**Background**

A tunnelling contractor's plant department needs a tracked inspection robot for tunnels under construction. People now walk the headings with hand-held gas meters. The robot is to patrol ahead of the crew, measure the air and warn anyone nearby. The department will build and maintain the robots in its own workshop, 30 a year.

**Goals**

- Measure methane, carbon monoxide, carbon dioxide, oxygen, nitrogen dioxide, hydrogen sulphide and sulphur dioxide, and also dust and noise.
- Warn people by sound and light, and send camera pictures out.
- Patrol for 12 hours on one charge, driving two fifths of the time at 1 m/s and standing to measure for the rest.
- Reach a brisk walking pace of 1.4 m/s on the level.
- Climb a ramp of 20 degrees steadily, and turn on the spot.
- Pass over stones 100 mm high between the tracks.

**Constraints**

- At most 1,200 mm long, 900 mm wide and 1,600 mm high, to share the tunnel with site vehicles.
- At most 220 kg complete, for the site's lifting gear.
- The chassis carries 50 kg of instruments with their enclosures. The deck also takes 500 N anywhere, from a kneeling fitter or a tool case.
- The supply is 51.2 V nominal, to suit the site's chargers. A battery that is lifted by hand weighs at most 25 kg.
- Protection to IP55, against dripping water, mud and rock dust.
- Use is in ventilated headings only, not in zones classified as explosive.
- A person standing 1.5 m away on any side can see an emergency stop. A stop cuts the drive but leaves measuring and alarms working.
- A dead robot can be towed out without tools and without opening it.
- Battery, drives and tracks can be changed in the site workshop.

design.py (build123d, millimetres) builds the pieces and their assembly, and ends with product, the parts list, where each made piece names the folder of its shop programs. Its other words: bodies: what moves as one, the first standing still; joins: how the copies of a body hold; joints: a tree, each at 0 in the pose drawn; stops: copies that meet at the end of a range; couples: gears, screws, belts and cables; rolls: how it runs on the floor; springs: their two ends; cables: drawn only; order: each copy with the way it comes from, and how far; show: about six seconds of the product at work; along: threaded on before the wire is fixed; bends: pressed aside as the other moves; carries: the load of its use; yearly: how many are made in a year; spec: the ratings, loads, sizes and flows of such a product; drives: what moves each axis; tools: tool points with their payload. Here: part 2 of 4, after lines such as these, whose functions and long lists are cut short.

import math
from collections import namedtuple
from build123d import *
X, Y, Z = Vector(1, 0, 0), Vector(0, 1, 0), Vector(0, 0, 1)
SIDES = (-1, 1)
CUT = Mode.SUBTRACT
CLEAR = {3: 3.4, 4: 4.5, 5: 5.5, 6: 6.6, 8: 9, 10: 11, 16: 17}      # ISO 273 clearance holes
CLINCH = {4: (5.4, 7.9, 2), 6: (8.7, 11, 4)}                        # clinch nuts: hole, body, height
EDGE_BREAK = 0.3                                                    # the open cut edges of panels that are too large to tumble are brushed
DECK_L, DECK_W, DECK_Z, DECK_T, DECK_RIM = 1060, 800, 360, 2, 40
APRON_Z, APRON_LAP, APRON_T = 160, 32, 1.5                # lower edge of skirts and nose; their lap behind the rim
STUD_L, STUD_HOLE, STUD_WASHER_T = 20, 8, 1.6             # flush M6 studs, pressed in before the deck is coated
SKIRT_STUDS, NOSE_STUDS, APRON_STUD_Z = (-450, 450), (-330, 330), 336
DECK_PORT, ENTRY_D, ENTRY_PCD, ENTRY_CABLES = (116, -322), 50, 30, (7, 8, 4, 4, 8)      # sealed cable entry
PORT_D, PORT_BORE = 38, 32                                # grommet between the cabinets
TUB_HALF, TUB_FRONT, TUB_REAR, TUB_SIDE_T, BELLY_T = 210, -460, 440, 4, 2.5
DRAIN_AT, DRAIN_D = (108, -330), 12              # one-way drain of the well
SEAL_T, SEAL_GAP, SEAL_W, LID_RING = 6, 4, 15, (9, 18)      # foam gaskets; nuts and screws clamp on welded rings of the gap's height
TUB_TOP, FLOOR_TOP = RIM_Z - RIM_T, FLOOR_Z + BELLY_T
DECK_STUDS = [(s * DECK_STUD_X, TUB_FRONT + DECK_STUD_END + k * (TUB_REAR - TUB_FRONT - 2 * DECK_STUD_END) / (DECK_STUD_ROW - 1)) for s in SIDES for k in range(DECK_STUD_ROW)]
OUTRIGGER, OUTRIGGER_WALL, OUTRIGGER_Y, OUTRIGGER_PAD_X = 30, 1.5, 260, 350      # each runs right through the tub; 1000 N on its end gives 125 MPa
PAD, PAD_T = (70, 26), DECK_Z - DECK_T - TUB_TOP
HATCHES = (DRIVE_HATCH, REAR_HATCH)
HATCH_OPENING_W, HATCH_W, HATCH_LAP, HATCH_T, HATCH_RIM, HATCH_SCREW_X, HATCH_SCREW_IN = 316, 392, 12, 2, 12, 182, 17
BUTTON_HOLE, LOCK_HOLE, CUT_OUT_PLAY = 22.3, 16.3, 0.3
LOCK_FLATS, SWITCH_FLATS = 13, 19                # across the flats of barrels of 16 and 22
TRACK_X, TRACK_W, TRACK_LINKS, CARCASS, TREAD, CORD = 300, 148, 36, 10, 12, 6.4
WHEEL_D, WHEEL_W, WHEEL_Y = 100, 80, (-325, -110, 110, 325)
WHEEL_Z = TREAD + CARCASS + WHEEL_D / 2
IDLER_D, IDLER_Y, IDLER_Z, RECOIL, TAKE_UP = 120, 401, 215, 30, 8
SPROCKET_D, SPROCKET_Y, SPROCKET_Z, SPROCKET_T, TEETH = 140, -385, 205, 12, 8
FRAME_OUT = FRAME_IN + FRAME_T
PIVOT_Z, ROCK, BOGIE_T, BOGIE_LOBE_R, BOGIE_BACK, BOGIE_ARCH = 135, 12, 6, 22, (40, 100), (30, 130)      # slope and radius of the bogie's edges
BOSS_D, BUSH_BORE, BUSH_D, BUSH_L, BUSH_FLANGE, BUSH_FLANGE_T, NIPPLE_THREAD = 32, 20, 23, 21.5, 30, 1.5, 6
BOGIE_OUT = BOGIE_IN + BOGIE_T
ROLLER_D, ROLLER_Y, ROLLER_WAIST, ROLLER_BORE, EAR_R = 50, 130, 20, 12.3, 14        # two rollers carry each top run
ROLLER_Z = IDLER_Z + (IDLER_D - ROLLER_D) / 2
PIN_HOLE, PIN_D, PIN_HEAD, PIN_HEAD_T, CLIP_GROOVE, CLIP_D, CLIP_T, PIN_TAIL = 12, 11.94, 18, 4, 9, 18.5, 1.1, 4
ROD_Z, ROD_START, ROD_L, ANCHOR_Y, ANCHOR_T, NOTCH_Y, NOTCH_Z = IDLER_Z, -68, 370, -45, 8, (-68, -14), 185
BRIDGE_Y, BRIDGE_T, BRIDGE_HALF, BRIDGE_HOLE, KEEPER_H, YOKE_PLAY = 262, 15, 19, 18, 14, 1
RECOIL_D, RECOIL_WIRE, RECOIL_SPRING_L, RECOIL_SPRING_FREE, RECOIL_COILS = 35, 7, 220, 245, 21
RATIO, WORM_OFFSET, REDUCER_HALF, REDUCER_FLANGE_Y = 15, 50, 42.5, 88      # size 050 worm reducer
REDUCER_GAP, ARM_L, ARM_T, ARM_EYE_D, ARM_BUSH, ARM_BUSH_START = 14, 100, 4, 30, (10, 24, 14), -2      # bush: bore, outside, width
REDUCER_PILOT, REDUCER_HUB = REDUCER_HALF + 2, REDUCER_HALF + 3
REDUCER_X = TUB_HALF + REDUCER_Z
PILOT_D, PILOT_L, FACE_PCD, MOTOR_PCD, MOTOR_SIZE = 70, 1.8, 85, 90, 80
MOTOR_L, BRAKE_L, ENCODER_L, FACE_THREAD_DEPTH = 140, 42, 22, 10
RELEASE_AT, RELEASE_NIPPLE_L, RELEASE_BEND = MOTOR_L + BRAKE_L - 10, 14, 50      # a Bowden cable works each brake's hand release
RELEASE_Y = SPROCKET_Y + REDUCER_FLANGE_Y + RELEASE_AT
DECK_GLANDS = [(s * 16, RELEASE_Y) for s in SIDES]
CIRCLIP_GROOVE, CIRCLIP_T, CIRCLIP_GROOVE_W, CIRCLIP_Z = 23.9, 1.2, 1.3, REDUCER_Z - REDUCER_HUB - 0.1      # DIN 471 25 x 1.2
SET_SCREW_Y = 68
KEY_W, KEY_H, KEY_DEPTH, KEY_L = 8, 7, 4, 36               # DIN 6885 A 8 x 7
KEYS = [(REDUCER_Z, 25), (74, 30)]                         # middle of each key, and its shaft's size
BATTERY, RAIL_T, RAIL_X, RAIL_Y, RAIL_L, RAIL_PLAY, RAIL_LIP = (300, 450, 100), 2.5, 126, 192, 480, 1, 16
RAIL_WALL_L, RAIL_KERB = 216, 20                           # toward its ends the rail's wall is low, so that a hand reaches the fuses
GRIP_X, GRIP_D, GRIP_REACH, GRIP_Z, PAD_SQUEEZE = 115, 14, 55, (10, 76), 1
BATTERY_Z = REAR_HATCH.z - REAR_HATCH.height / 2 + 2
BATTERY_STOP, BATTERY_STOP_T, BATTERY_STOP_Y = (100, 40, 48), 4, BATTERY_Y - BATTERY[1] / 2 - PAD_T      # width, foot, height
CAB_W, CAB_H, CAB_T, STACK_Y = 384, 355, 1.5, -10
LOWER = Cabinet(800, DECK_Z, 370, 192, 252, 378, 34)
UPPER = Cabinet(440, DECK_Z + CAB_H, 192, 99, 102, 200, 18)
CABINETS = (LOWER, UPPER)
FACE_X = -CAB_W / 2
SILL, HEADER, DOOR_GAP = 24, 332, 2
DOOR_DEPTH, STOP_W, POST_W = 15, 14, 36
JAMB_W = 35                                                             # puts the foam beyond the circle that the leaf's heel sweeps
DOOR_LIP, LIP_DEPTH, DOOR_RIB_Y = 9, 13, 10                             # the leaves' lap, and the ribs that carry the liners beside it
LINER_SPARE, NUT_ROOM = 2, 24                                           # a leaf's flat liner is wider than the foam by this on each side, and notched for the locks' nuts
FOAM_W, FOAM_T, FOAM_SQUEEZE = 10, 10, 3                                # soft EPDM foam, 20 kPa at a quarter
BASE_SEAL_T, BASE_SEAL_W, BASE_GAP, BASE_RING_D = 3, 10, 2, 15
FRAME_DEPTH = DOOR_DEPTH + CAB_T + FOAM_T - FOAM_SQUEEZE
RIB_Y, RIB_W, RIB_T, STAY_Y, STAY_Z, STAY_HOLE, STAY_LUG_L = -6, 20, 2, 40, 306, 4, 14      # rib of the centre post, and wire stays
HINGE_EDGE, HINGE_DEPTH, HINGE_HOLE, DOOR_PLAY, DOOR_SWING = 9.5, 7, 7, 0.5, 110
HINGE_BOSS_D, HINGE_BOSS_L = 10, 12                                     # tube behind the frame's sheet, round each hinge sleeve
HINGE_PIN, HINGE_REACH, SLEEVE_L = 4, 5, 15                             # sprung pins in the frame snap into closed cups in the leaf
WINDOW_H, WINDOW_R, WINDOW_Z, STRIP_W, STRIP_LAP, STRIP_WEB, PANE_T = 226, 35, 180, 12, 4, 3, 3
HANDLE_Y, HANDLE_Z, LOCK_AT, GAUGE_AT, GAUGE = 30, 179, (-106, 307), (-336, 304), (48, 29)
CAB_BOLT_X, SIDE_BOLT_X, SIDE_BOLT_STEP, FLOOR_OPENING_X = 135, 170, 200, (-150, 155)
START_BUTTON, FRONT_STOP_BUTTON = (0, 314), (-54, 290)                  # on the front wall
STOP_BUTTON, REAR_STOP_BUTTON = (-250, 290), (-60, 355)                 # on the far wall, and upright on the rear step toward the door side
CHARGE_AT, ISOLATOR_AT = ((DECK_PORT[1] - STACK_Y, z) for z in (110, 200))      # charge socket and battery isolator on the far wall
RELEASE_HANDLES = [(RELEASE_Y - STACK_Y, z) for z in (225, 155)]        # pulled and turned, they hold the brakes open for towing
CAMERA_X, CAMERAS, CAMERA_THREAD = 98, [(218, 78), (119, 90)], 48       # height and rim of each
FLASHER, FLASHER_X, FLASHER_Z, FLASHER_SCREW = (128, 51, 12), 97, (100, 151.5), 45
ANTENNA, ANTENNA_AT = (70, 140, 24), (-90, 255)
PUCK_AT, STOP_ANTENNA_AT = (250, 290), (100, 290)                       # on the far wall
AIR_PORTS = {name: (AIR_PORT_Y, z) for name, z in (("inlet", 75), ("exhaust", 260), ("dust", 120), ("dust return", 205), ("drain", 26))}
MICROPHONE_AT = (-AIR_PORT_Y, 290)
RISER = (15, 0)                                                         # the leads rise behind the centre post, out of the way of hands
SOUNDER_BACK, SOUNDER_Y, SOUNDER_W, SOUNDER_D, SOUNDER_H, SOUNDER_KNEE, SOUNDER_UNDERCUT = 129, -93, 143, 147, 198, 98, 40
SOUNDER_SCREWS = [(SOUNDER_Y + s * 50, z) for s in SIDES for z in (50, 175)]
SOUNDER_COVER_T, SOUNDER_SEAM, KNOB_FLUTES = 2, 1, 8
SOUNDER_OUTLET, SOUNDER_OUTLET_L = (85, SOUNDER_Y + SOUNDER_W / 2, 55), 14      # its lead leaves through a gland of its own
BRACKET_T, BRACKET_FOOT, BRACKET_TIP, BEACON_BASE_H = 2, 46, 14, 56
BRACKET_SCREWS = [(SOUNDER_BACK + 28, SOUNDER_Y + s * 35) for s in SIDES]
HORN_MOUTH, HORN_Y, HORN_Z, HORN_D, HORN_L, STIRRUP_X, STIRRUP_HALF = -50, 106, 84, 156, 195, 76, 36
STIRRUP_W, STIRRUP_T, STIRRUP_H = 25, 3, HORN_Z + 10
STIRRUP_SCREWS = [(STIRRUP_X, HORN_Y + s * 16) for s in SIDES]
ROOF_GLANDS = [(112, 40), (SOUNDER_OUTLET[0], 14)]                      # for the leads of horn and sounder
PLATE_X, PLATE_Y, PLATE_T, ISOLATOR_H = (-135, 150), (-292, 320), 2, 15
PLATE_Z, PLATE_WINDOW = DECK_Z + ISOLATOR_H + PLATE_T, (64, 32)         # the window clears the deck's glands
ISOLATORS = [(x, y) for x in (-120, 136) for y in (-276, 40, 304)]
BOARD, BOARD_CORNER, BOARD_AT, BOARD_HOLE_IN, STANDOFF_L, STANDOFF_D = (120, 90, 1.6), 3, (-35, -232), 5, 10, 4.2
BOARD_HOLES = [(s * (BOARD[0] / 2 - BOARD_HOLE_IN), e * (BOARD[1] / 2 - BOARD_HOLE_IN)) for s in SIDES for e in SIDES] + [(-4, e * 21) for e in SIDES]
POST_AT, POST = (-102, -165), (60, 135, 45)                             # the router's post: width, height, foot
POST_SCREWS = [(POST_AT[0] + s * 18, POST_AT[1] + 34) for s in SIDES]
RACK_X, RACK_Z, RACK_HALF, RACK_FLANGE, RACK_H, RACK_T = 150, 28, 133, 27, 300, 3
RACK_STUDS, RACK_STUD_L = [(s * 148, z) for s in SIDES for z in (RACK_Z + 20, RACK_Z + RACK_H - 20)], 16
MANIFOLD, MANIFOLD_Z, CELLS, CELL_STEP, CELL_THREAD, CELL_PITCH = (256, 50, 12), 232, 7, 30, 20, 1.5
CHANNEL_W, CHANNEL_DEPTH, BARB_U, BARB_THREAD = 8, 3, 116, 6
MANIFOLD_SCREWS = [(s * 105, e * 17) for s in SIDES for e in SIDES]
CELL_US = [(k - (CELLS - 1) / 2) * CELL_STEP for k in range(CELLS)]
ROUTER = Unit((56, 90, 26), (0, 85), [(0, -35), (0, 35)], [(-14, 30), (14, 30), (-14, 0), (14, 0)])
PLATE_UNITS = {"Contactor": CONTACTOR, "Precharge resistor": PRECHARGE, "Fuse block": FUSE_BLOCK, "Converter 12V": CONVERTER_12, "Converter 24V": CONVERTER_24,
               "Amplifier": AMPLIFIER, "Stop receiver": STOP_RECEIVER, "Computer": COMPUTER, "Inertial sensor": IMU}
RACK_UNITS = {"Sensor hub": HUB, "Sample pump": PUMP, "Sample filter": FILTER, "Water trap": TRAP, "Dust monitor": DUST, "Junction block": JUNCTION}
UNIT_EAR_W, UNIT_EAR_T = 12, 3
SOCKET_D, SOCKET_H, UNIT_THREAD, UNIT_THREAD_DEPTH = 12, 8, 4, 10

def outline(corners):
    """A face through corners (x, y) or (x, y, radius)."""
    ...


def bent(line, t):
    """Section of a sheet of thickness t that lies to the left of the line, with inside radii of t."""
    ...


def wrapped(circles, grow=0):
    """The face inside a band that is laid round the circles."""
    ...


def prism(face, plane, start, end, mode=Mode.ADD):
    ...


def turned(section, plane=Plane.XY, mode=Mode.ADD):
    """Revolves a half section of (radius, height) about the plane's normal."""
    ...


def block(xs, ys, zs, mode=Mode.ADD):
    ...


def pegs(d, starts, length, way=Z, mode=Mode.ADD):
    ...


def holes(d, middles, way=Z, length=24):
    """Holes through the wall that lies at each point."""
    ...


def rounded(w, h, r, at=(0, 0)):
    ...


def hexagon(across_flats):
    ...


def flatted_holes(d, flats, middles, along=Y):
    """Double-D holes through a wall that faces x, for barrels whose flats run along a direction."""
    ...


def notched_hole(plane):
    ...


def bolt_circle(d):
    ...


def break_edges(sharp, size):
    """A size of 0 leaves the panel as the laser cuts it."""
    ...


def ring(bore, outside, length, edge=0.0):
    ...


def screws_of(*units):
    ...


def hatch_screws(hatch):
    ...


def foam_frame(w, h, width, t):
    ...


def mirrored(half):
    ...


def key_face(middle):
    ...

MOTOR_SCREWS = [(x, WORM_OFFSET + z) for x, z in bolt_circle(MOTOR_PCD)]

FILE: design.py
def make_reducer_case():
    with BuildPart() as part:
        prism(outline([(-60, -60, 8), (60, -60, 8), (60, 84, 8), (-60, 84, 8)]), Plane.YZ, 6 - REDUCER_HALF, REDUCER_HALF - 6)
        pegs(100, [(-REDUCER_HALF, 0, 0)], 2 * REDUCER_HALF, X)
        pegs(PILOT_D, [(-REDUCER_PILOT, 0, 0)], 2 * REDUCER_PILOT, X)
        pegs(58, [(0, 55, WORM_OFFSET)], REDUCER_FLANGE_Y - 60, Y)
        prism(rounded(MOTOR_SIZE, MOTOR_SIZE, 6, (0, WORM_OFFSET)), Plane.XZ, -REDUCER_FLANGE_Y, 12 - REDUCER_FLANGE_Y)
        pegs(PILOT_D + 0.1, [(0, REDUCER_FLANGE_Y, WORM_OFFSET)], 4, -Y, CUT)
        holes(40.1, [(0, 0, 0)], X, 2 * REDUCER_HUB)
        holes(82, [(0, 0, 0)], X, 30)
        pegs(25.1, [(0, -52, WORM_OFFSET)], 110, Y, CUT)
        pegs(32.1, [(0, 44, WORM_OFFSET)], 44, Y, CUT)
        holes(8, [(0, SET_SCREW_Y, WORM_OFFSET)], X, MOTOR_SIZE)
        for s in SIDES:
            pegs(8, [(s * REDUCER_HALF, *p) for p in bolt_circle(FACE_PCD)], FACE_THREAD_DEPTH, -X * s, CUT)
        pegs(6, [(x, REDUCER_FLANGE_Y, z) for x, z in MOTOR_SCREWS], 12, -Y, CUT)
    return part.part


def make_reducer_output():
    with BuildPart() as part:
        pegs(40, [(0, 0, -REDUCER_HUB)], 2 * REDUCER_HUB)
        pegs(74, [(0, 0, -12)], 24)
        pegs(48, [(0, 0, -14.95)], 29.9)
        holes(KEYS[0][1], [(0, 0)], length=2 * REDUCER_HUB)
        block((0, KEYS[0][1] / 2 + KEY_H - KEY_DEPTH + 0.3), (-KEY_W / 2, KEY_W / 2), (-REDUCER_HUB, REDUCER_HUB), CUT)
    return part.part


def make_reducer_worm():
    with BuildPart() as part:
        pegs(25, [(0, 0, -51.8)], 100)
        pegs(32, [(0, 0, 44.2)], REDUCER_FLANGE_Y - 49)
        pegs(19, [(0, 0, REDUCER_FLANGE_Y)], 37, -Z, CUT)
        block((0, 12.3), (-3, 3), (REDUCER_FLANGE_Y - 37, REDUCER_FLANGE_Y), CUT)
        pegs(5, [(0, 0, SET_SCREW_Y)], 17, Y, CUT)
    return part.part


def make_torque_arm():
    with BuildPart() as part:
        prism(wrapped([(0, 0, FACE_PCD / 2 + 10), (ARM_L, 0, ARM_EYE_D / 2 + 3)]), Plane.XY, 0, ARM_T)
        pegs(ARM_EYE_D, [(ARM_L, 0, ARM_BUSH_START)], ARM_BUSH[2])
        holes(ARM_BUSH[1], [(ARM_L, 0)])
        holes(PILOT_D + 0.2, [(0, 0)])
        holes(8.4, bolt_circle(FACE_PCD))
    return part.part


# The motor is drawn about its face, with its body along +z and its sockets toward +y.
MOTOR_SOCKETS = {"power": MOTOR_L - 25, "brake": MOTOR_L + 11, "encoder": MOTOR_L + BRAKE_L + ENCODER_L / 2}


def motor_section(start, length, socket, bore):
    half, corner = MOTOR_SIZE / 2, 15
    prism(outline([(corner, -half), (half, -corner), (half, corner), (corner, half), (-corner, half), (-half, corner), (-half, -corner), (-corner, -half)]), Plane.XY, start, start + length)
    pegs(SOCKET_D + 4, [(0, half, MOTOR_SOCKETS[socket])], SOCKET_H, Y)
    pegs(bore, [(0, 0, start + 6)], length - 12, mode=CUT)


def make_motor_stator():
    with BuildPart() as part:
        motor_section(0, MOTOR_L, "power", 46)
        prism(rounded(MOTOR_SIZE, MOTOR_SIZE, 6), Plane.XY, 0, 6)
        pegs(PILOT_D, [(0, 0, -3)], 3)
        pegs(19.1, [(0, 0, -3)], MOTOR_L + 3, mode=CUT)
        holes(CLEAR[6], bolt_circle(MOTOR_PCD), length=12)
    return part.part


def make_motor_rotor():
    with BuildPart() as part:
        pegs(19, [(0, 0, -35)], 35 + MOTOR_SOCKETS["encoder"])
        pegs(45, [(0, 0, 6.2)], MOTOR_L - 12.4)
        pegs(58, [(0, 0, MOTOR_L + 8)], 8)
        block((0, 12), (-3, 3), (-33, -8))
    return part.part


def make_motor_brake():
    with BuildPart() as part:
        motor_section(MOTOR_L, BRAKE_L, "brake", 60)
        pegs(19.5, [(0, 0, MOTOR_L)], BRAKE_L, mode=CUT)
        pegs(10, [(0, MOTOR_SIZE / 2, RELEASE_AT)], RELEASE_NIPPLE_L, Y)      # the cable's adjuster; the release lever lies under the brake's cover
    return part.part


def make_motor_encoder():
    with BuildPart() as part:
        motor_section(MOTOR_L + BRAKE_L, ENCODER_L, "encoder", 40)
        pegs(19.5, [(0, 0, MOTOR_L + BRAKE_L)], 8, mode=CUT)
    return part.part


# ======== Battery
BATTERY_POLES, POLE_Z, POLE_D, POLE_L = {"minus": -60, "plus": 60, "charge": 0}, 88, 18, 38      # keyed angle plugs, just behind the hatch


def make_battery():
    back = BATTERY[1] / 2
    with BuildPart() as part:
        block((-BATTERY[0] / 2, BATTERY[0] / 2), (-back, back), (0, BATTERY[2]))
        fillet(part.edges(), 4)
        pegs(POLE_D, [(x, back, POLE_Z) for x in BATTERY_POLES.values()], POLE_L, Y)
        for s in SIDES:
            prism(bent([(back, GRIP_Z[0]), (back + GRIP_REACH, GRIP_Z[0]), (back + GRIP_REACH, GRIP_Z[1]), (back, GRIP_Z[1])], 6), Plane.YZ, s * GRIP_X - GRIP_D / 2, s * GRIP_X + GRIP_D / 2)
    return part.part


def make_battery_rail():
    """It stands on its edge: a ledge under the battery, a wall beside it and a lip over it."""
    wall, top, kerb = BATTERY[0] / 2 + RAIL_PLAY, BATTERY_Z + BATTERY[2] + RAIL_PLAY, BATTERY_Z + RAIL_KERB
    with BuildPart() as part:
        prism(bent([(wall - RAIL_LIP, top), (wall, top), (wall, BATTERY_Z), (RAIL_X, BATTERY_Z), (RAIL_X, FLOOR_TOP)], RAIL_T), Plane.XZ, -RAIL_L / 2, RAIL_L / 2)
        for s in SIDES:
            prism(outline([(s * RAIL_WALL_L / 2, kerb, 10), (s * RAIL_L, kerb), (s * RAIL_L, TUB_TOP), (s * RAIL_WALL_L / 2, TUB_TOP)]), Plane.YZ, 0, TUB_HALF, CUT)
    return part.part


def make_battery_stop():
    w, foot, h = BATTERY_STOP
    with BuildPart() as part:
        prism(bent([(-BATTERY_STOP_T, h), (-BATTERY_STOP_T, 0), (foot, 0)], BATTERY_STOP_T), Plane.YZ, -w / 2, w / 2)
    return part.part


# ======== Cabinets
def cabinet_bolts(cab, shift=0):
    """The screws come from below, into clinch nuts in the floor."""
    spots = [(x, s * cab.bolt_y) for s in SIDES for x in (-CAB_BOLT_X, CAB_BOLT_X)]
    if cab is LOWER:
        spots += [(0, s * cab.bolt_y) for s in SIDES] + [(s * SIDE_BOLT_X, k * SIDE_BOLT_STEP) for s in SIDES for k in (-1, 0, 1)]
    return [(x, y + shift) for x, y in spots]


def hinge_at(cab, side):
    return FACE_X + HINGE_DEPTH, side * (cab.opening - DOOR_GAP - HINGE_EDGE)


def flasher_places():
    """The end of the cabinet, x and z of each lamp."""
    return [(end, end * FLASHER_X, z) for end in SIDES for z in FLASHER_Z]


ANTENNA_SCREWS = [(ANTENNA_AT[0], ANTENNA_AT[1] + s * 50) for s in SIDES]


def hood(cab, edge):
    half = cab.length / 2
    prism(bent([(half, BASE_GAP), (half, CAB_H), (-half, CAB_H), (-half, BASE_GAP)], CAB_T), Plane.YZ, FACE_X + CAB_T, CAB_W / 2)
    break_edges(edges().group_by(Axis.X)[-1].sort_by(Axis.Z)[-1], edge)      # runs on round both bends, down to the floor


def make_lower_hood(edge=EDGE_BREAK):
    with BuildPart() as part:
        hood(LOWER, edge)
        holes(CLEAR[6], [(*p, CAB_H) for p in cabinet_bolts(UPPER)])
        notched_hole(Plane((*REAR_STOP_BUTTON, CAB_H), x_dir=X, z_dir=Z))
        notched_hole(Plane((FRONT_STOP_BUTTON[0], -LOWER.length / 2, FRONT_STOP_BUTTON[1]), x_dir=X, z_dir=-Y))
        holes(PORT_D, [(*RISER, CAB_H)])
        holes(BUTTON_HOLE, [(START_BUTTON[0], -LOWER.length / 2, START_BUTTON[1])], Y)
    return part.part


def make_upper_hood(edge=EDGE_BREAK):
    half = UPPER.length / 2
    with BuildPart() as part:
        hood(UPPER, edge)
        holes(CAMERA_THREAD + 0.5, [(CAMERA_X, -half, z) for z, _ in CAMERAS], Y)
        holes(CLEAR[4], [(x + s * FLASHER_SCREW, end * half, z) for end, x, z in flasher_places() for s in SIDES] + [(x, half, z) for x, z in ANTENNA_SCREWS], Y)
        holes(SOCKET_D + 2, [(x, end * half, z) for end, x, z in flasher_places()] + [(ANTENNA_AT[0], half, ANTENNA_AT[1])], Y)
        holes(CLINCH[6][0], [(*p, CAB_H) for p in BRACKET_SCREWS + STIRRUP_SCREWS])
        holes(LOCK_HOLE, [(*p, CAB_H) for p in ROOF_GLANDS])
    return part.part


def pan(cab):
    """Floor frame and far wall in one."""
    half, top = cab.length / 2 - CAB_T, CAB_H - CAB_T
    prism(bent([(FACE_X + CAB_T, BASE_GAP), (CAB_W / 2, BASE_GAP), (CAB_W / 2, top)], CAB_T), Plane.XZ, -half, half)
    for s in SIDES:
        prism(outline([(s * half, top), (s * (half - CAB_T), top), (s * half, top - CAB_T)]), Plane.YZ, 0, CAB_W, CUT)
    prism(rounded(FLOOR_OPENING_X[1] - FLOOR_OPENING_X[0], 2 * (cab.bolt_y - cab.ledge), 10, (sum(FLOOR_OPENING_X) / 2, 0)), Plane.XY, 0, BASE_GAP + CAB_T, CUT)
    holes(CLINCH[6][0], cabinet_bolts(cab))


def make_lower_pan():
    with BuildPart() as part:
        pan(LOWER)
        notched_hole(Plane((CAB_W / 2, *STOP_BUTTON), x_dir=Y, z_dir=X))
        flatted_holes(BUTTON_HOLE, SWITCH_FLATS, [(CAB_W / 2, *p) for p in (CHARGE_AT, ISOLATOR_AT)])
        flatted_holes(LOCK_HOLE, LOCK_FLATS, [(CAB_W / 2, *p) for p in RELEASE_HANDLES])
        holes(LOCK_HOLE, [(CAB_W / 2, *p) for p in (PUCK_AT, STOP_ANTENNA_AT)], X)
    return part.part


def make_upper_pan():
    with BuildPart() as part:
        pan(UPPER)
        holes(LOCK_HOLE, [(CAB_W / 2, *p) for p in (*AIR_PORTS.values(), MICROPHONE_AT)], X)
        holes(6, [(CAB_W / 2, *p) for p in RACK_STUDS], X)
    return part.part


def make_lower_base_gasket():
    return foam_frame(CAB_W - 4 * CAB_T, LOWER.length - 4, BASE_SEAL_W, BASE_SEAL_T)


def make_upper_base_gasket():
    return foam_frame(CAB_W - 4 * CAB_T, UPPER.length - 4, BASE_SEAL_W, BASE_SEAL_T)


def make_base_stop_ring():
    return ring(CLEAR[6], BASE_RING_D, BASE_GAP)


def cabinet_face(cab, edge):
    half = cab.length / 2
    with BuildPart() as part:
        with BuildSketch(Plane.YZ.offset(FACE_X)):
            add(outline([(-half, BASE_GAP), (half, BASE_GAP), (half, CAB_H, 2 * CAB_T), (-half, CAB_H, 2 * CAB_T)]))
            add(rounded(2 * cab.opening, HEADER - SILL, 1, (0, (SILL + HEADER) / 2)), mode=CUT)
        extrude(amount=CAB_T)
        break_edges(part.edges().group_by(Axis.X)[0], edge)
    return part.part


def make_lower_face(edge=EDGE_BREAK):
    return cabinet_face(LOWER, edge)


def make_upper_face(edge=EDGE_BREAK):
    return cabinet_face(UPPER, edge)


def doorways(cab, start, end):
    width = cab.opening - JAMB_W - POST_W / 2
    for s in SIDES:
        prism(rounded(width, HEADER - SILL - 2 * STOP_W, 4, (s * (POST_W + width) / 2, (SILL + HEADER) / 2)), Plane.YZ, start, end, CUT)


def door_frame(cab):
    """A tray behind the face: its rim lines the opening, its back is the doors' stop and centre post."""
    front, back, a = FACE_X + CAB_T, FACE_X + FRAME_DEPTH + CAB_T, cab.opening + CAB_T
    with BuildPart() as part:
        prism(bent([(front, -a), (back, -a), (back, a), (front, a)], CAB_T), Plane.XY, SILL + CAB_T, HEADER - CAB_T)
        prism(bent([(front, SILL - CAB_T), (back, SILL - CAB_T), (back, HEADER + CAB_T), (front, HEADER + CAB_T)], CAB_T), Plane.XZ, 2 * CAB_T - a, a - 2 * CAB_T)
        doorways(cab, back - CAB_T, back)
        holes(HINGE_HOLE, [(*hinge_at(cab, s), z) for s in SIDES for z in (SILL, HEADER)])
    return part.part


def make_lower_door_frame():
    return door_frame(LOWER)


def make_upper_door_frame():
    return door_frame(UPPER)


def make_hinge_boss():
    """It keeps a hinge sleeve upright, which the frame's thin sheet alone can't."""
    return ring(HINGE_HOLE, HINGE_BOSS_D, HINGE_BOSS_L)


def make_post_rib():
    """It stiffens the post that the latch pulls on, and anchors both wire stays."""
    with BuildPart() as part:
        prism(outline([(0, SILL + 6), (RIB_W, SILL + 6, 4), (RIB_W, HEADER - 6, 4), (0, HEADER - 6)]), Plane.XY, 0, RIB_T)
        holes(STAY_HOLE, [(RIB_W - 7, STAY_Z)])
    return part.part


def make_stay_lug():
    with BuildPart() as part:
        prism(outline([(0, -10), (STAY_LUG_L, -6, 4), (STAY_LUG_L, 6, 4), (0, 10)]), Plane.XY, -RIB_T / 2, RIB_T / 2)
        holes(STAY_HOLE, [(STAY_LUG_L - 6, 0)])
    return part.part


def make_door_rib():
    """It closes the ring of flanges under the liner, so that water between the leaves stays outside."""
    low, high, depth = SILL + DOOR_GAP + CAB_T, HEADER - DOOR_GAP - CAB_T, DOOR_DEPTH - CAB_T
    with BuildPart() as part:
        prism(outline([(0, low, CAB_T), (depth, low), (depth, high), (0, high, CAB_T)]), Plane.XY, -CAB_T / 2, CAB_T / 2)
    return part.part


def door_liner(cab, locks):
    """A flat frame, seam-welded on the leaf's flanges and rib, that presses the foam over its whole width. x runs from the centre post to the hinge."""
    inner, outer = POST_W / 2 + LINER_SPARE, cab.opening - JAMB_W - LINER_SPARE
    heel, middle = cab.opening - DOOR_GAP, (SILL + HEADER) / 2
    with BuildPart() as part:
        with BuildSketch():
            add(rounded(heel - DOOR_RIB_Y, HEADER - SILL - 2 * DOOR_GAP, 1, ((heel + DOOR_RIB_Y) / 2, middle)))
            add(rounded(outer - inner, HEADER - SILL - 2 * (STOP_W + LINER_SPARE), 4, ((outer + inner) / 2, middle)), mode=CUT)
            with Locations([(abs(y), z) for y, z in locks]):
                Circle(NUT_ROOM / 2, mode=CUT)
        extrude(amount=CAB_T / 2, both=True)
    return part.part


def make_lower_door_liner():
    return door_liner(LOWER, [(HANDLE_Y, HANDLE_Z)])


def make_upper_door_liner():
    return door_liner(UPPER, [(HANDLE_Y, HANDLE_Z), LOCK_AT])


def door_seal(cab):
    with BuildPart() as part:
        prism(rounded(2 * (cab.opening - JAMB_W + FOAM_W), HEADER - SILL - 2 * (STOP_W - FOAM_W), 4, (0, (SILL + HEADER) / 2)), Plane.YZ, FACE_X + FRAME_DEPTH - FOAM_T, FACE_X + FRAME_DEPTH)
        doorways(cab, FACE_X, 0)
    return part.part


def make_lower_door_seal():
    return door_seal(LOWER)


def make_upper_door_seal():
    return door_seal(UPPER)


def window_face(cab, inset, at=(0, 0)):
    return rounded(cab.window_w - 2 * inset, WINDOW_H - 2 * inset, WINDOW_R - inset, at)


def door(cab, side):
    """A folded pan. The front leaf (side -1) has a lip that the rear leaf holds shut."""
    # The corners of all folded pans are welded up and ground; the weld metal is left out
    low, high, back = SILL + DOOR_GAP, HEADER - DOOR_GAP, FACE_X + DOOR_DEPTH
    a, b = sorted((side * DOOR_GAP / 2, side * (cab.opening - DOOR_GAP)))
    lap = FACE_X + LIP_DEPTH - CAB_T
    lip, end = ([(lap, b + DOOR_LIP), (lap, b)], back) if side < 0 else ([(back, b)], lap - 0.2)
    prism(bent([*lip, (FACE_X, b), (FACE_X, a), (end, a)], CAB_T), Plane.XY, low + 2 * CAB_T, high - 2 * CAB_T)
    prism(bent([(back, high), (FACE_X, high), (FACE_X, low), (back, low)], CAB_T), Plane.XZ, 2 * CAB_T - b, -a - 2 * CAB_T)
    prism(window_face(cab, STRIP_LAP, (side * cab.window_y, WINDOW_Z)), Plane.YZ, FACE_X, FACE_X + CAB_T, CUT)
    holes(HINGE_HOLE, [(*hinge_at(cab, side), z) for z in (low, high)], length=2 * CAB_T)
    if side > 0:
        flatted_holes(LOCK_HOLE, LOCK_FLATS, [(FACE_X, HANDLE_Y, HANDLE_Z)])


def make_lower_rear_door():
    with BuildPart() as part:
        door(LOWER, 1)
    return part.part


def make_lower_front_door():
    with BuildPart() as part:
        door(LOWER, -1)
        prism(rounded(GAUGE[0] + 0.4, GAUGE[1] + 0.4, 1.5, GAUGE_AT), Plane.YZ, FACE_X, FACE_X + CAB_T, CUT)
    return part.part


def make_upper_rear_door():
    with BuildPart() as part:
        door(UPPER, 1)
    return part.part


def make_upper_front_door():
    with BuildPart() as part:
        door(UPPER, -1)
        flatted_holes(LOCK_HOLE, LOCK_FLATS, [(FACE_X, *LOCK_AT)], Z)
    return part.part


# Panes and glazing strips are drawn about the middle of the door's sheet.
def pane(cab):
    with BuildPart() as part:
        prism(window_face(cab, STRIP_LAP + STRIP_WEB), Plane.XY, -PANE_T / 2, PANE_T / 2)
    return part.part


def make_lower_pane():
    return pane(LOWER)


def make_upper_pane():
    return pane(UPPER)


def make_glazing_strip(cab):
    with BuildPart() as part:
        prism(window_face(cab, 0), Plane.XY, CAB_T / 2, PANE_T + 0.5)
        prism(window_face(cab, 0), Plane.XY, -PANE_T - 0.5, -CAB_T / 2)
        prism(window_face(cab, STRIP_LAP), Plane.XY, -CAB_T / 2, CAB_T / 2)
        prism(window_face(cab, STRIP_WEB + STRIP_LAP), Plane.XY, -PANE_T / 2, PANE_T / 2, CUT)
        prism(window_face(cab, STRIP_W), Plane.XY, -2 * PANE_T, 2 * PANE_T, CUT)
    return part.part


# ======== Equipment carriers
PLATE_NUTS = POST_SCREWS + screws_of(*PLATE_UNITS.values())
RACK_NUTS = [(u, MANIFOLD_Z + v) for u, v in MANIFOLD_SCREWS] + screws_of(*RACK_UNITS.values())


def make_electronics_plate():
    with BuildPart() as part:
        prism(rounded(PLATE_X[1] - PLATE_X[0], PLATE_Y[1] - PLATE_Y[0], 8, (sum(PLATE_X) / 2, sum(PLATE_Y) / 2)), Plane.XY, -PLATE_T, 0)
        holes(CLEAR[6], ISOLATORS)
        prism(rounded(*PLATE_WINDOW, 10, (0, RELEASE_Y)), Plane.XY, -PLATE_T, 0, CUT)
        holes(CLINCH[4][0], PLATE_NUTS)
        holes(STANDOFF_D, [(BOARD_AT[0] + x, BOARD_AT[1] + y) for x, y in BOARD_HOLES])
    return part.part


def make_router_post():
    with BuildPart() as part:
        prism(bent([(0, POST[1]), (0, 0), (POST[2], 0)], BRACKET_T), Plane.YZ, -POST[0] / 2, POST[0] / 2)
        holes(CLEAR[4], [(x - POST_AT[0], y - POST_AT[1]) for x, y in POST_SCREWS])
        holes(CLEAR[UNIT_THREAD], [(x, 0, z) for x, z in screws_of(ROUTER)], Y)
    return part.part


def make_analyser_rack():
    flange = CAB_W / 2 - CAB_T - RACK_T
    half = [(flange, RACK_HALF + RACK_FLANGE), (flange, RACK_HALF), (RACK_X, RACK_HALF)]
    with BuildPart() as part:
        prism(bent(mirrored(half), RACK_T), Plane.XY, RACK_Z, RACK_Z + RACK_H)
        holes(STUD_HOLE, [(flange, *p) for p in RACK_STUDS], X)
        holes(CLINCH[4][0], [(RACK_X, -u, RACK_Z + v) for u, v in RACK_NUTS], X)
    return part.part


def make_manifold_base():
    with BuildPart() as part:
        block(*((-n / 2, n / 2) for n in MANIFOLD[:2]), (0, MANIFOLD[2]))
        with BuildSketch(Plane.XY.offset(MANIFOLD[2])):
            SlotCenterToCenter(2 * BARB_U, CHANNEL_W)
        extrude(amount=-CHANNEL_DEPTH, mode=CUT)
        pegs(CLEAR[4], MANIFOLD_SCREWS, MANIFOLD[2], mode=CUT)
    return part.part


def make_manifold_lid():
    with BuildPart() as part:
        block(*((-n / 2, n / 2) for n in MANIFOLD[:2]), (0, MANIFOLD[2]))
        pegs(CELL_THREAD, [(u, 0) for u in CELL_US], MANIFOLD[2], mode=CUT)      # M20 x 1.5 for the gas cells
        pegs(BARB_THREAD, [(s * BARB_U, 0) for s in SIDES], MANIFOLD[2], mode=CUT)
        pegs(CLEAR[4], MANIFOLD_SCREWS, MANIFOLD[2], mode=CUT)
    return part.part


def make_control_board():
    with BuildPart() as part:
        prism(rounded(*BOARD[:2], BOARD_CORNER), Plane.XY, 0, BOARD[2])
        holes(3.2, BOARD_HOLES)
    return part.part

# ======== Roof units
def make_sounder_bracket():
    """A back plate with a foot and two tapered cheeks, about the middle of its lower edge."""
    half, t = SOUNDER_W / 2, BRACKET_T
    with BuildPart() as part:
        prism(bent([(BRACKET_FOOT, half), (0, half), (0, -half), (BRACKET_FOOT, -half)], t), Plane.XY, 2 * t, SOUNDER_H + 1)
        prism(outline([(BRACKET_FOOT, 2 * t), (BRACKET_FOOT, SOUNDER_H + 1), (BRACKET_TIP, SOUNDER_H + 1)]), Plane.XZ, -half, half, CUT)
        prism(bent([(0, 4 * t), (0, 0), (BRACKET_FOOT, 0)], t), Plane.XZ, 2 * t - half, half - 2 * t)
        holes(CLEAR[6], [(x - SOUNDER_BACK, y - SOUNDER_Y) for x, y in BRACKET_SCREWS])
        holes(CLEAR[5], [(0, y - SOUNDER_Y, z) for y, z in SOUNDER_SCREWS], X)
    return part.part


def make_horn_stirrup():
    half = STIRRUP_HALF + STIRRUP_T
    with BuildPart() as part:
        prism(bent([(-half, STIRRUP_H), (-half, 0), (half, 0), (half, STIRRUP_H)], STIRRUP_T), Plane.YZ, -STIRRUP_W / 2, STIRRUP_W / 2)
        holes(CLEAR[6], [(0, y - HORN_Y) for _, y in STIRRUP_SCREWS])
        holes(CLEAR[6], [(0, s * half, HORN_Z) for s in SIDES], Y)
    return part.part


def make_horn():
    """A folded horn, about the middle of its mouth, which looks toward -z."""
    r, pivot = HORN_D / 2, STIRRUP_X - HORN_MOUTH
    with BuildPart() as part:
        with BuildSketch(Plane.XZ):
            with BuildLine():
                Spline((r, 5), (57, 22), (42, 55), (33, 100), (29, 140))
                Polyline((29, 140), (26, 143), (25, HORN_L - 6), (19, HORN_L), (0, HORN_L), (0, 22), (11, 24), (16, 32), (20, 90), (31, 90))
                Spline((31, 90), (39, 54), (54, 20), (r - 5, 0))
                Polyline((r - 5, 0), (r, 0), (r, 5))
            make_face()
        revolve(axis=Axis.Z)
        pegs(18, [(0, -STIRRUP_HALF, pivot)], 2 * STIRRUP_HALF, Y)
        for s in SIDES:
            pegs(6, [(0, s * STIRRUP_HALF, pivot)], 14, -Y * s, CUT)
    return part.part


SOUNDER_FRONT = SOUNDER_BACK - SOUNDER_D


def make_sounder():
    mouth = Plane((SOUNDER_FRONT, SOUNDER_Y, (SOUNDER_KNEE + SOUNDER_H) / 2 - 2), z_dir=X)
    with BuildPart() as part:
        prism(outline([(SOUNDER_BACK, 0), (SOUNDER_BACK, SOUNDER_H, 2), (SOUNDER_FRONT, SOUNDER_H, 2), (SOUNDER_FRONT, SOUNDER_KNEE, 20), (SOUNDER_FRONT + SOUNDER_UNDERCUT, 0)]),
              Plane.XZ, -SOUNDER_Y - SOUNDER_W / 2, SOUNDER_W / 2 - SOUNDER_Y)
        turned([(44, 1), (44, -3), (49, -3), (49, 1)], mouth)
        turned([(0, -1), (44, -1), (44, 1), (30, 40), (19, 40), (17, 10), (11, 4), (0, 3)], mouth, CUT)
        pegs(5, [(SOUNDER_BACK, *p) for p in SOUNDER_SCREWS], 12, -X, CUT)
        turned([(0, 0), (8, 0), (8, 4), (7, 4), (7, SOUNDER_OUTLET_L, 4), (0, SOUNDER_OUTLET_L)], Plane(SOUNDER_OUTLET, z_dir=Y))
        with BuildSketch(Plane.YZ.offset(SOUNDER_BACK - SOUNDER_COVER_T)), Locations((SOUNDER_Y, SOUNDER_H / 2)):      # seam of the back cover
            Rectangle(SOUNDER_W, SOUNDER_H)
            Rectangle(SOUNDER_W - 2 * SOUNDER_SEAM, SOUNDER_H - 2 * SOUNDER_SEAM, mode=CUT)
        extrude(amount=-SOUNDER_SEAM, mode=CUT)
    return part.part


def make_sounder_knob():
    with BuildPart() as part:
        turned([(0, 0), (16, 0), (16, 2), (14, 2), (13, 9, 2), (0, 9)])
        pegs(6, [Vector(15, 0, 2).rotate(Axis.Z, 360 * k / KNOB_FLUTES) for k in range(KNOB_FLUTES)], 7, mode=CUT)
    return part.part


def make_sounder_button():
    with BuildPart() as part:
        turned([(0, 0), (8, 0), (8, 4, 2), (0, 4)])
    return part.part


def make_case_screw():
    with BuildPart() as part:
        turned([(0, 0), (4.5, 0), (4.5, 2.5, 2), (0, 2.5)])
        for w, l in ((1, 5), (5, 1)):
            block((-w / 2, w / 2), (-l / 2, l / 2), (1, 2.5), CUT)
    return part.part


def make_beacon_base():
    return ring(20, 70, BEACON_BASE_H)


def make_beacon_lens():
    with BuildPart() as part:
        turned([(0, 0), (45, 0), (45, 9), (41, 11), (38, 78, 22), (0, 82)])
    return part.part


# ======== Bought panel fittings, each sold with its own seal: the panel's outer face is z = 0, the outside is +z
def make_flasher():
    with BuildPart() as part:
        prism(rounded(*FLASHER[:2], 4), Plane.XY, 0, FLASHER[2] - 1.5)
        pegs(6, [(6 - FLASHER[0] / 2, y, FLASHER[2] - 3) for y in range(-20, 21, 8)], FLASHER[0] - 12, X)
        pegs(4, [(s * FLASHER_SCREW, 0) for s in SIDES], 8.5, mode=CUT)
        pegs(SOCKET_D, [(0, 0, 0)], SOCKET_H, -Z)
    return part.part


def make_camera(rim):
    r, barrel = rim / 2, CAMERA_THREAD / 2
    with BuildPart() as part:
        turned([(0, -60), (barrel - 2, -60), (barrel - 2, -14), (barrel, -14), (barrel, 0), (r, 0), (r, 3), (r - 7, 11, 6), (camera_glass_d(rim) / 2 + 3, 11), (camera_glass_d(rim) / 2, 7),
                (camera_glass_d(rim) / 2, 3), (0, 3)])
    return part.part


def camera_glass_d(rim):
    return 132 - rim


def make_camera_glass(rim):
    with BuildPart() as part:
        turned([(0, 3), (camera_glass_d(rim) / 2, 3), (camera_glass_d(rim) / 2, 6), (12, 6), (10, 8, 3), (0, 8.5)])
    return part.part


def make_panel_antenna():
    with BuildPart() as part:
        prism(rounded(*ANTENNA[:2], 8), Plane.XY, 0, ANTENNA[2])
        fillet(part.faces().sort_by(Axis.Z)[-1].edges(), 5)
        pegs(4, [(0, z - ANTENNA_AT[1]) for _, z in ANTENNA_SCREWS], 10, mode=CUT)
        pegs(SOCKET_D, [(0, 0, 0)], SOCKET_H, -Z)
    return part.part


def fitting(thread, depth, head, bore=0, flats=0):
    """A threaded barrel that reaches depth behind the panel, under a head of the given half section."""
    with BuildPart() as part:
        turned([(bore / 2, -depth), (thread / 2 - 1, -depth), (thread / 2, 1 - depth), (thread / 2, 0), *head, (bore / 2, head[-1][1])])
        if flats:
            for s in SIDES:
                block((-thread, thread), (s * flats / 2, s * thread), (-depth, 0), CUT)
    return part.part


BUTTON_DEPTH, PORT_DEPTH, GAUGE_DEPTH, RELEASE_DEPTH = 32, 18, 10, 45


def make_start_button():
    return fitting(22, BUTTON_DEPTH, [(13, 0), (13, 2), (11, 4), (8, 4), (8, 3)])


def make_stop_button():
    with BuildPart() as part:
        add(fitting(22, BUTTON_DEPTH, [(16, 0), (16, 8), (10, 8), (10, 16), (20, 16), (20, 26, 6)]))
        block((-1.4, 1.4), (10, 12.6), (-CAB_T + 0.2, 0))      # lug against turning
    return part.part


def make_isolator_switch():
    return fitting(22, BUTTON_DEPTH, [(19, 0), (19, 6), (8, 6), (8, 14), (17, 14), (17, 26, 4)], flats=SWITCH_FLATS)


def make_charge_socket():
    return fitting(22, BUTTON_DEPTH, [(16, 0), (16, 3), (13, 3), (13, 18, 2)], flats=SWITCH_FLATS)


def make_release_handle():
    with BuildPart() as part:
        add(fitting(16, RELEASE_DEPTH, [(11, 0), (11, 4), (7, 6), (5, 24)], flats=LOCK_FLATS))
        prism(rounded(56, 14, 5), Plane.XY, 24, 36)
        fillet(part.faces().sort_by(Axis.Z)[-1].edges(), 3)
    return part.part


def make_air_port():
    return fitting(16, PORT_DEPTH, [(11, 0), (11, 4), (8, 4), (8, 24, 2)], 4)


def make_microphone():
    return fitting(16, PORT_DEPTH, [(11, 0), (11, 4), (7, 4), (7, 7), (15, 11, 3), (15, 34, 12)])


def make_puck_antenna():
    return fitting(16, PORT_DEPTH, [(24, 0), (22, 18, 8)])


def make_gland(cable):
    with BuildPart() as part:
        turned([(0, -10), (8, -10), (8, 0), (7.6, 3.5), (7.6, 5.5), (10.5, 5.5), (10.5, 25, 5), (0, 25)])
        prism(hexagon(19), Plane.XY, 0, 3.5)
        pegs(cable, [(0, 0, -10)], 35, mode=CUT)
    return part.part


CAM_DEPTH, CAM_T, CAM_REACH, CAM_FLAT, CAM_HALF, CAM_RISE = FRAME_DEPTH + CAB_T + 0.2, 6, 22, 3, 10, FOAM_SQUEEZE + 1.5


def make_lock_body():
    return fitting(16, CAM_DEPTH - 0.2, [(11, 0), (11, 2), (9, 4)], 10.1, LOCK_FLATS)


def spindle():
    pegs(10, [(0, 0, -CAM_DEPTH)], CAM_DEPTH + 4.2)
    block((-3, 3), (-3, 3), (-CAM_DEPTH - CAM_T, -CAM_DEPTH))
    pegs(4, [(0, 0, -CAM_DEPTH - CAM_T)], 11, mode=CUT)


def make_latch_cam():
    """Its ramp draws the door onto the foam over 25 degrees of turn: 240 N take about 2.4 N m at the handle."""
    with BuildPart() as part:
        prism(outline([(-CAM_HALF, -CAM_HALF, 9), (CAM_REACH, -CAM_HALF, 2), (CAM_REACH, CAM_HALF, 2), (-CAM_HALF, CAM_HALF, 9)]), Plane.XY, -CAM_DEPTH - CAM_T, -CAM_DEPTH)
        prism(outline([(CAM_FLAT - CAM_HALF, -CAM_DEPTH), (CAM_HALF, -CAM_DEPTH), (CAM_HALF, -CAM_DEPTH - CAM_RISE)]), Plane.YZ, 5, CAM_REACH, CUT)
        block((-3, 3), (-3, 3), (-CAM_DEPTH - CAM_T, -CAM_DEPTH), CUT)
    return part.part


def make_handle():
    with BuildPart() as part:
        spindle()
        prism(rounded(12, 60, 4), Plane.XY, 4.2, 16)
        fillet(part.faces().sort_by(Axis.Z)[-1].edges(), 2)
        block((-0.8, 0.8), (-4, 4), (10, 16), CUT)      # keyway
    return part.part


def make_lock_plug():
    with BuildPart() as part:
        spindle()
        pegs(14, [(0, 0, 4.2)], 1.5)
        block((-4, 4), (-0.8, 0.8), (0, 6), CUT)
    return part.part


def make_battery_gauge():
    """It lies flush with the door, on a self-adhesive flange behind it."""
    with BuildPart() as part:
        prism(rounded(*GAUGE, 1.5), Plane.XY, -GAUGE_DEPTH, 0)
        prism(rounded(GAUGE[0] + 8, GAUGE[1] + 6, 2), Plane.XY, -CAB_T - 2, -CAB_T)
        prism(rounded(GAUGE[0] - 10, GAUGE[1] - 10, 1), Plane.XY, -0.5, 0, CUT)
    return part.part


def make_light_strip():
    with BuildPart() as part:
        prism(outline([(-8, 0), (-8, -10, 4), (8, -10, 4), (8, 0)]), Plane.XZ, -140, 140)
    return part.part


def grommet(hole, t):
    """Half section of a rubber plug that snaps into a sheet, from its lower face round to its upper one."""
    r = hole / 2
    return [(r - 1, -t - 4), (r + 2, -t - 1), (r + 2, -t), (r, -t), (r, 0), (r + 3, 0), (r + 3, 2.5)]


def make_riser_grommet():
    with BuildPart() as part:
        turned([(PORT_BORE / 2, -CAB_T - 4), *grommet(PORT_D, CAB_T), (PORT_BORE / 2, 2.5)])
    return part.part


ENTRY_SPOTS = [Vector(ENTRY_PCD / 2, 0).rotate(Axis.Z, 360 * k / len(ENTRY_CABLES)) for k in range(len(ENTRY_CABLES))]


def make_cable_entry():
    with BuildPart() as part:
        turned([(0, -DECK_T - 4), *grommet(ENTRY_D, DECK_T), (0, 2.5)])
        for spot, d in zip(ENTRY_SPOTS, ENTRY_CABLES):
            holes(d, [spot])
    return part.part


def make_drain_valve():
    with BuildPart() as part:
        turned([(0.5, -BELLY_T - 8), (2, -BELLY_T - 8), *grommet(DRAIN_D, BELLY_T)[:-1], (DRAIN_D / 2 + 3, 1), (4, 1), (4, -BELLY_T - 3)])
    return part.part


def make_unit(unit, fins=0):
    """A cased unit that stands on z = 0, with ears or tapped holes in its base, and keyed sockets on its face."""
    w, l, h = unit.size
    with BuildPart() as part:
        prism(rounded(w, l, 4), Plane.XY, 0, h)
        if fins:
            with GridLocations(w / (fins + 1), 0, fins, 1), Locations((0, 0, h)):
                Box(w / (fins + 1) / 2, l - 70, 20, mode=CUT)
        pegs(SOCKET_D, [(*p, h) for p in unit.sockets], SOCKET_H)
        if unit.ears:
            for x, y in unit.screws:
                ear = rounded(abs(x) + UNIT_EAR_W, UNIT_EAR_W, 4, (x / 2, y)) if abs(x) > w / 2 else rounded(UNIT_EAR_W, abs(y) + UNIT_EAR_W, 4, (x, y / 2))
                prism(ear, Plane.XY, 0, UNIT_EAR_T)
            pegs(CLEAR[UNIT_THREAD], unit.screws, UNIT_EAR_T, mode=CUT)
        else:
            pegs(UNIT_THREAD, unit.screws, UNIT_THREAD_DEPTH, mode=CUT)
    return part.part


CELL_H, BARB_H = 28, 16


def make_gas_cell():
    return fitting(CELL_THREAD, MANIFOLD[2] - 2, [(13, 0), (13, CELL_H - 6, 1), (5, CELL_H - 6), (5, CELL_H)])


def make_hose_barb():
    return fitting(BARB_THREAD, MANIFOLD[2], [(5, 0), (5, 4), (2.2, 4), (2.2, 10), (2.8, 10), (2, BARB_H)], 2.5)


# ======== Standard parts
HEX = {8: (13, 5.3), 10: (16, 6.4)}
M16_NUT_H, M16_THIN_H, M16_INSERT_H, M16_WASHER_T = 14.8, 8, 4.8, 3
CAP = {4: (7, 3), 5: (8.5, 4), 6: (10, 5), 8: (13, 6)}
BUTTON = {3: (5.7, 1.65, 2), 4: (7.6, 2.2, 2.5), 5: (9.5, 2.75, 3), 6: (10.5, 3.3, 4), 8: (14, 4.4, 5)}


def make_cap_screw(d, length):
    with BuildPart() as part:
        turned([(0, -length), (d / 2 - 0.5, -length), (d / 2, 0.5 - length), (d / 2, 0), (CAP[d][0] / 2, 0), (CAP[d][0] / 2, 0.9 * d), (CAP[d][0] / 2 - 0.1 * d, d), (0, d)])
        prism(hexagon(CAP[d][1]), Plane.XY, 0.45 * d, d, CUT)
    return part.part


def make_button_screw(d, length):
    head, height, key = BUTTON[d]
    with BuildPart() as part:
        turned([(0, -length), (d / 2 - 0.4, -length), (d / 2, 0.4 - length), (d / 2, 0), (head / 2, 0), (head / 2, 0.15 * height), (0.43 * head, 0.55 * height), (0.65 * key, height), (0, height)])
        prism(hexagon(key), Plane.XY, 0.35 * height, height, CUT)
    return part.part


def make_set_screw(d, length):
    with BuildPart() as part:
        turned([(0, -length), (d / 2 - 0.75, -length), (d / 2, 0.75 - length), (d / 2, 0), (0, 0)])
        prism(hexagon(d / 2), Plane.XY, -2, 0, CUT)
    return part.part


def make_hex_bolt(d, length):
    with BuildPart() as part:
        prism(hexagon(HEX[d][0]), Plane.XY, 0, HEX[d][1])
        pegs(d, [(0, 0, 0)], length, -Z)
    return part.part


def make_nut(d, across_flats, height, collar=0):
    with BuildPart() as part:
        prism(hexagon(across_flats), Plane.XY, 0, height)
        r, edge = across_flats / 2, across_flats / 16
        turned([(0, 0), (r, 0), (r * 1.16, edge), (r * 1.16, height - edge), (r, height), (0, height)], mode=Mode.INTERSECT)
        if collar:
            pegs(across_flats - 1.5, [(0, 0, height)], collar)
        pegs(d, [(0, 0, 0)], height + collar, mode=CUT)
    return part.part


def make_clinch_nut(d):
    hole, body, height = CLINCH[d]
    with BuildPart() as part:
        turned([(d / 2, -0.9), (hole / 2, -0.9), (hole / 2, 0), (body / 2, 0), (body / 2, height), (d / 2, height)])
    return part.part


def make_inner_ring(size):
    return ring(size[0], size[3], size[2])


def make_outer_ring(size):
    return ring(size[3] + 0.6, size[1], size[2], 0.3)


def make_bush():
    with BuildPart() as part:
        turned([(BUSH_BORE / 2, BUSH_FLANGE_T - BUSH_L), (BUSH_D / 2, BUSH_FLANGE_T - BUSH_L), (BUSH_D / 2, 0), (BUSH_FLANGE / 2, 0), (BUSH_FLANGE / 2, BUSH_FLANGE_T), (BUSH_BORE / 2, BUSH_FLANGE_T)])
    return part.part


def make_grease_nipple():
    with BuildPart() as part:
        turned([(0, -4), (NIPPLE_THREAD / 2, -4), (NIPPLE_THREAD / 2, 0), (2.2, 0), (2.2, 6), (3.25, 6.5), (3.25, 10, 2), (0, 10)])
        prism(hexagon(7), Plane.XY, 0, 3)
    return part.part


def make_e_clip():
    with BuildPart() as part:
        add(ring(CLIP_GROOVE, CLIP_D, CLIP_T))
        block((0, CLIP_D), (-3.8, 3.8), (0, CLIP_T), CUT)
    return part.part


def make_circlip():
    r = CIRCLIP_GROOVE / 2
    with BuildPart() as part:
        with BuildSketch():
            with Locations((-0.6, 0)):
                Circle(r + 2.4)
            add(rounded(6, 11, 2, (r + 1.4, 0)))
            Circle(r, mode=CUT)
            with Locations((r, 0)):
                Rectangle(12, 1.5, mode=CUT)
            with Locations([(r + 2, s * 3) for s in SIDES]):
                Circle(1, mode=CUT)
        extrude(amount=CIRCLIP_T)
    return part.part


def make_plate_mount():
    with BuildPart() as part:
        turned([(0, -8), (3, -8), (3, 0), (10, 0), (10, ISOLATOR_H), (0, ISOLATOR_H)])
        pegs(6, [(0, 0, ISOLATOR_H)], 7, -Z, CUT)
    return part.part


def make_key():
    with BuildPart() as part:
        prism(key_face(0), Plane.YZ, -KEY_DEPTH, KEY_H - KEY_DEPTH)
    return part.part


def make_tension_rod():
    with BuildPart() as part:
        pegs(16, [(0, 0, 0)], ROD_L, -Z)
    return part.part


def closed_bush(flange, length):
    """Its closed end lets no water pass the pivot."""
    r, bore = HINGE_HOLE / 2 - 0.025, HINGE_PIN / 2 + 0.1
    with BuildPart() as part:
        turned([(0, -length), (r - 0.5, -length), (r, 0.5 - length), (r, 0), (4.5, 0), (4.5, flange), (bore, flange), (bore, 1.5 - length), (0, 1.5 - length)])
    return part.part


def make_pivot_cup(flange):
    return closed_bush(flange, HINGE_REACH + 2)


def make_hinge_sleeve():
    return closed_bush(DOOR_GAP / 2, SLEEVE_L)


def make_hinge_pin():
    r, tip = HINGE_PIN / 2, DOOR_GAP / 2 + HINGE_REACH
    with BuildPart() as part:
        turned([(0, -6), (r + 0.1, -6), (r + 0.1, -3), (r, -3), (r, tip - 0.8), (r - 0.8, tip), (0, tip)])
    return part.part


def make_stud(length):
    with BuildPart() as part:
        turned([(0, 0), (3, 0), (3, length - 0.6), (2.4, length), (0, length)])
    return part.part


# ======== Places
def at(origin, z=Z, x=None):
    return Location(Plane(Vector(*origin), x_dir=x or (X if abs(z.X) < 0.5 else Y), z_dir=z))


def across(middles, half, ends=SIDES):
    """Places on both sides of each middle, looking outward along x."""
    return [at(m + X * (e * half), X * e) for m in middles for e in ends]


def outboard(middles, half):
    return [at(m + X * math.copysign(half, m.X), X * math.copysign(1, m.X)) for m in middles]


def on_drive(z, spots=((0, 0),)):
    return [at((s * (TUB_HALF + z), SPROCKET_Y, SPROCKET_Z), X * s, Z) * Pos(*p) for s in SIDES for p in spots]


def in_cabinet(cab, *point):
    return Vector(*point) + Vector(0, STACK_Y, cab.z)


def on_roof(x, y, z=0):
    return in_cabinet(UPPER, x, y, CAB_H + z)


def on_door(cab, y, z, depth=0, x=Y):
    return at(in_cabinet(cab, FACE_X + depth, y, z), -X, x)


def on_end(cab, end, x, z, depth=0):
    return at(in_cabinet(cab, x, end * (cab.length / 2 - depth), z), Y * end, X * -end)


def on_far_wall(cab, y, z):
    return at(in_cabinet(cab, CAB_W / 2, y, z), X)


def behind(places, t):
    """The same places, turned round on the other face of a wall."""
    return [p * Pos(0, 0, -t) * Rot(180, 0, 0) for p in places]


def on_rod(y, way=Y):
    return [at((s * TRACK_X, y, ROD_Z), way) for s in SIDES]


def on_rack(u, v, height=0):
    return at(in_cabinet(UPPER, RACK_X - height, -u, RACK_Z + v), -X, -Y)


END_WHEELS, MIDDLE_WHEELS, IDLERS, BOGIES, ROLLERS = ([Vector(s * TRACK_X, y, z) for s in SIDES for y in ys] for ys, z in (
    (WHEEL_Y[::3], WHEEL_Z), (WHEEL_Y[1:3], WHEEL_Z), ([IDLER_Y], IDLER_Z), ([0], PIVOT_Z), ((-ROLLER_Y, ROLLER_Y), ROLLER_Z)))
WHEELS = END_WHEELS + MIDDLE_WHEELS + IDLERS
AXLE_ENDS = across(END_WHEELS, FRAME_OUT) + across(MIDDLE_WHEELS, BOGIE_OUT)
PINS = [p * Rot(180, 0, 0) for p in outboard(ROLLERS, FRAME_OUT)]
REDUCERS = [Vector(s * REDUCER_X, SPROCKET_Y, SPROCKET_Z) for s in SIDES]
WORMS = [at(r + Z * WORM_OFFSET, Y, Z * -s) for r, s in zip(REDUCERS, SIDES)]
MOTORS = [w * Pos(0, 0, REDUCER_FLANGE_Y) for w in WORMS]
TORQUE_ARMS = outboard(REDUCERS, REDUCER_HALF)
SPRING_START = BRIDGE_Y - RECOIL_SPRING_L
PRELOAD_NUT_Y = SPRING_START - M16_WASHER_T - M16_NUT_H
LEAVES = [(cab, side) for cab in CABINETS for side in SIDES]
WINDOWS = [on_door(cab, side * cab.window_y, WINDOW_Z, CAB_T / 2) for cab, side in LEAVES]
LINERS = [at(in_cabinet(cab, FACE_X + DOOR_DEPTH + CAB_T / 2), X * side, Y * side) for cab, side in LEAVES]
HINGES = [at(in_cabinet(cab, *hinge_at(cab, side), z), way) for cab, side in LEAVES for z, way in ((SILL, Z), (HEADER, -Z))]
LOCKS = [on_door(cab, HANDLE_Y, HANDLE_Z, x=-Y) for cab in CABINETS] + [on_door(UPPER, *LOCK_AT, x=Z)]
FLASHERS = [on_end(UPPER, *p) for p in flasher_places()]
LENSES = [on_end(UPPER, -1, CAMERA_X, z) for z, _ in CAMERAS]
PANEL_ANTENNA = on_end(UPPER, 1, *ANTENNA_AT)
HATCH_PLACES = [at((0, h.y + h.end * SEAL_GAP, h.z), Y * h.end, X * -h.end) for h in HATCHES]
HATCH_BOLTS = [place * Pos(*p, HATCH_T) for h, place in zip(HATCHES, HATCH_PLACES) for p in hatch_screws(h)]
PAD_PLACES = ([at((s * OUTRIGGER_PAD_X, e * OUTRIGGER_Y, TUB_TOP)) for e in SIDES for s in SIDES] + [at((0, BATTERY_STOP_Y, BATTERY_Z + 5 + PAD[1] / 2), Y)]
              + [at((s * GRIP_X, TUB_REAR + SEAL_GAP, BATTERY_Z + sum(GRIP_Z) / 2), -Y, Z) for s in SIDES])
LID_STUDS = [at((*p, DECK_Z), -Z) for p in DECK_STUDS]
APRON_STUDS = [at((s * DECK_W / 2, y, APRON_STUD_Z), X * -s) for s in SIDES for y in SKIRT_STUDS] + [at((x, -DECK_L / 2, APRON_STUD_Z), Y) for x in NOSE_STUDS]
WALL_STUDS = behind([on_far_wall(UPPER, *p) for p in RACK_STUDS], 0)
STUD_SEATS = [p * Pos(0, 0, grip) for studs, grip in ((LID_STUDS, DECK_Z - TUB_TOP), (APRON_STUDS, DECK_T + APRON_T), (WALL_STUDS, CAB_T + RACK_T)) for p in studs]
RIB_X = FACE_X + FRAME_DEPTH + CAB_T
START_PLACE, STOP_PLACES = on_end(LOWER, -1, *START_BUTTON), [on_far_wall(LOWER, *STOP_BUTTON), at(in_cabinet(LOWER, *REAR_STOP_BUTTON, CAB_H)), on_end(LOWER, -1, *FRONT_STOP_BUTTON)]
CHARGE_PLACE, ISOLATOR_PLACE, PUCK_PLACE, STOP_ANTENNA_PLACE = (on_far_wall(LOWER, *p) for p in (CHARGE_AT, ISOLATOR_AT, PUCK_AT, STOP_ANTENNA_AT))
RELEASE_PLACES = [on_far_wall(LOWER, *p) for p in RELEASE_HANDLES]
AIR_PLACES, MICROPHONE_PLACE = [on_far_wall(UPPER, *p) for p in AIR_PORTS.values()], on_far_wall(UPPER, *MICROPHONE_AT)
ROOF_GLAND_PLACES, DECK_GLAND_PLACES = [at(on_roof(*p)) for p in ROOF_GLANDS], [at((*p, DECK_Z)) for p in DECK_GLANDS]
M16_NUTS = {"locks": behind(LOCKS, CAB_T), "lower wall": behind([PUCK_PLACE, STOP_ANTENNA_PLACE] + RELEASE_PLACES, CAB_T), "air ports": behind(AIR_PLACES, CAB_T),
            "microphone": behind([MICROPHONE_PLACE], CAB_T), "roof": behind(ROOF_GLAND_PLACES, CAB_T), "deck": behind(DECK_GLAND_PLACES, DECK_T)}
LIGHT_X = -120
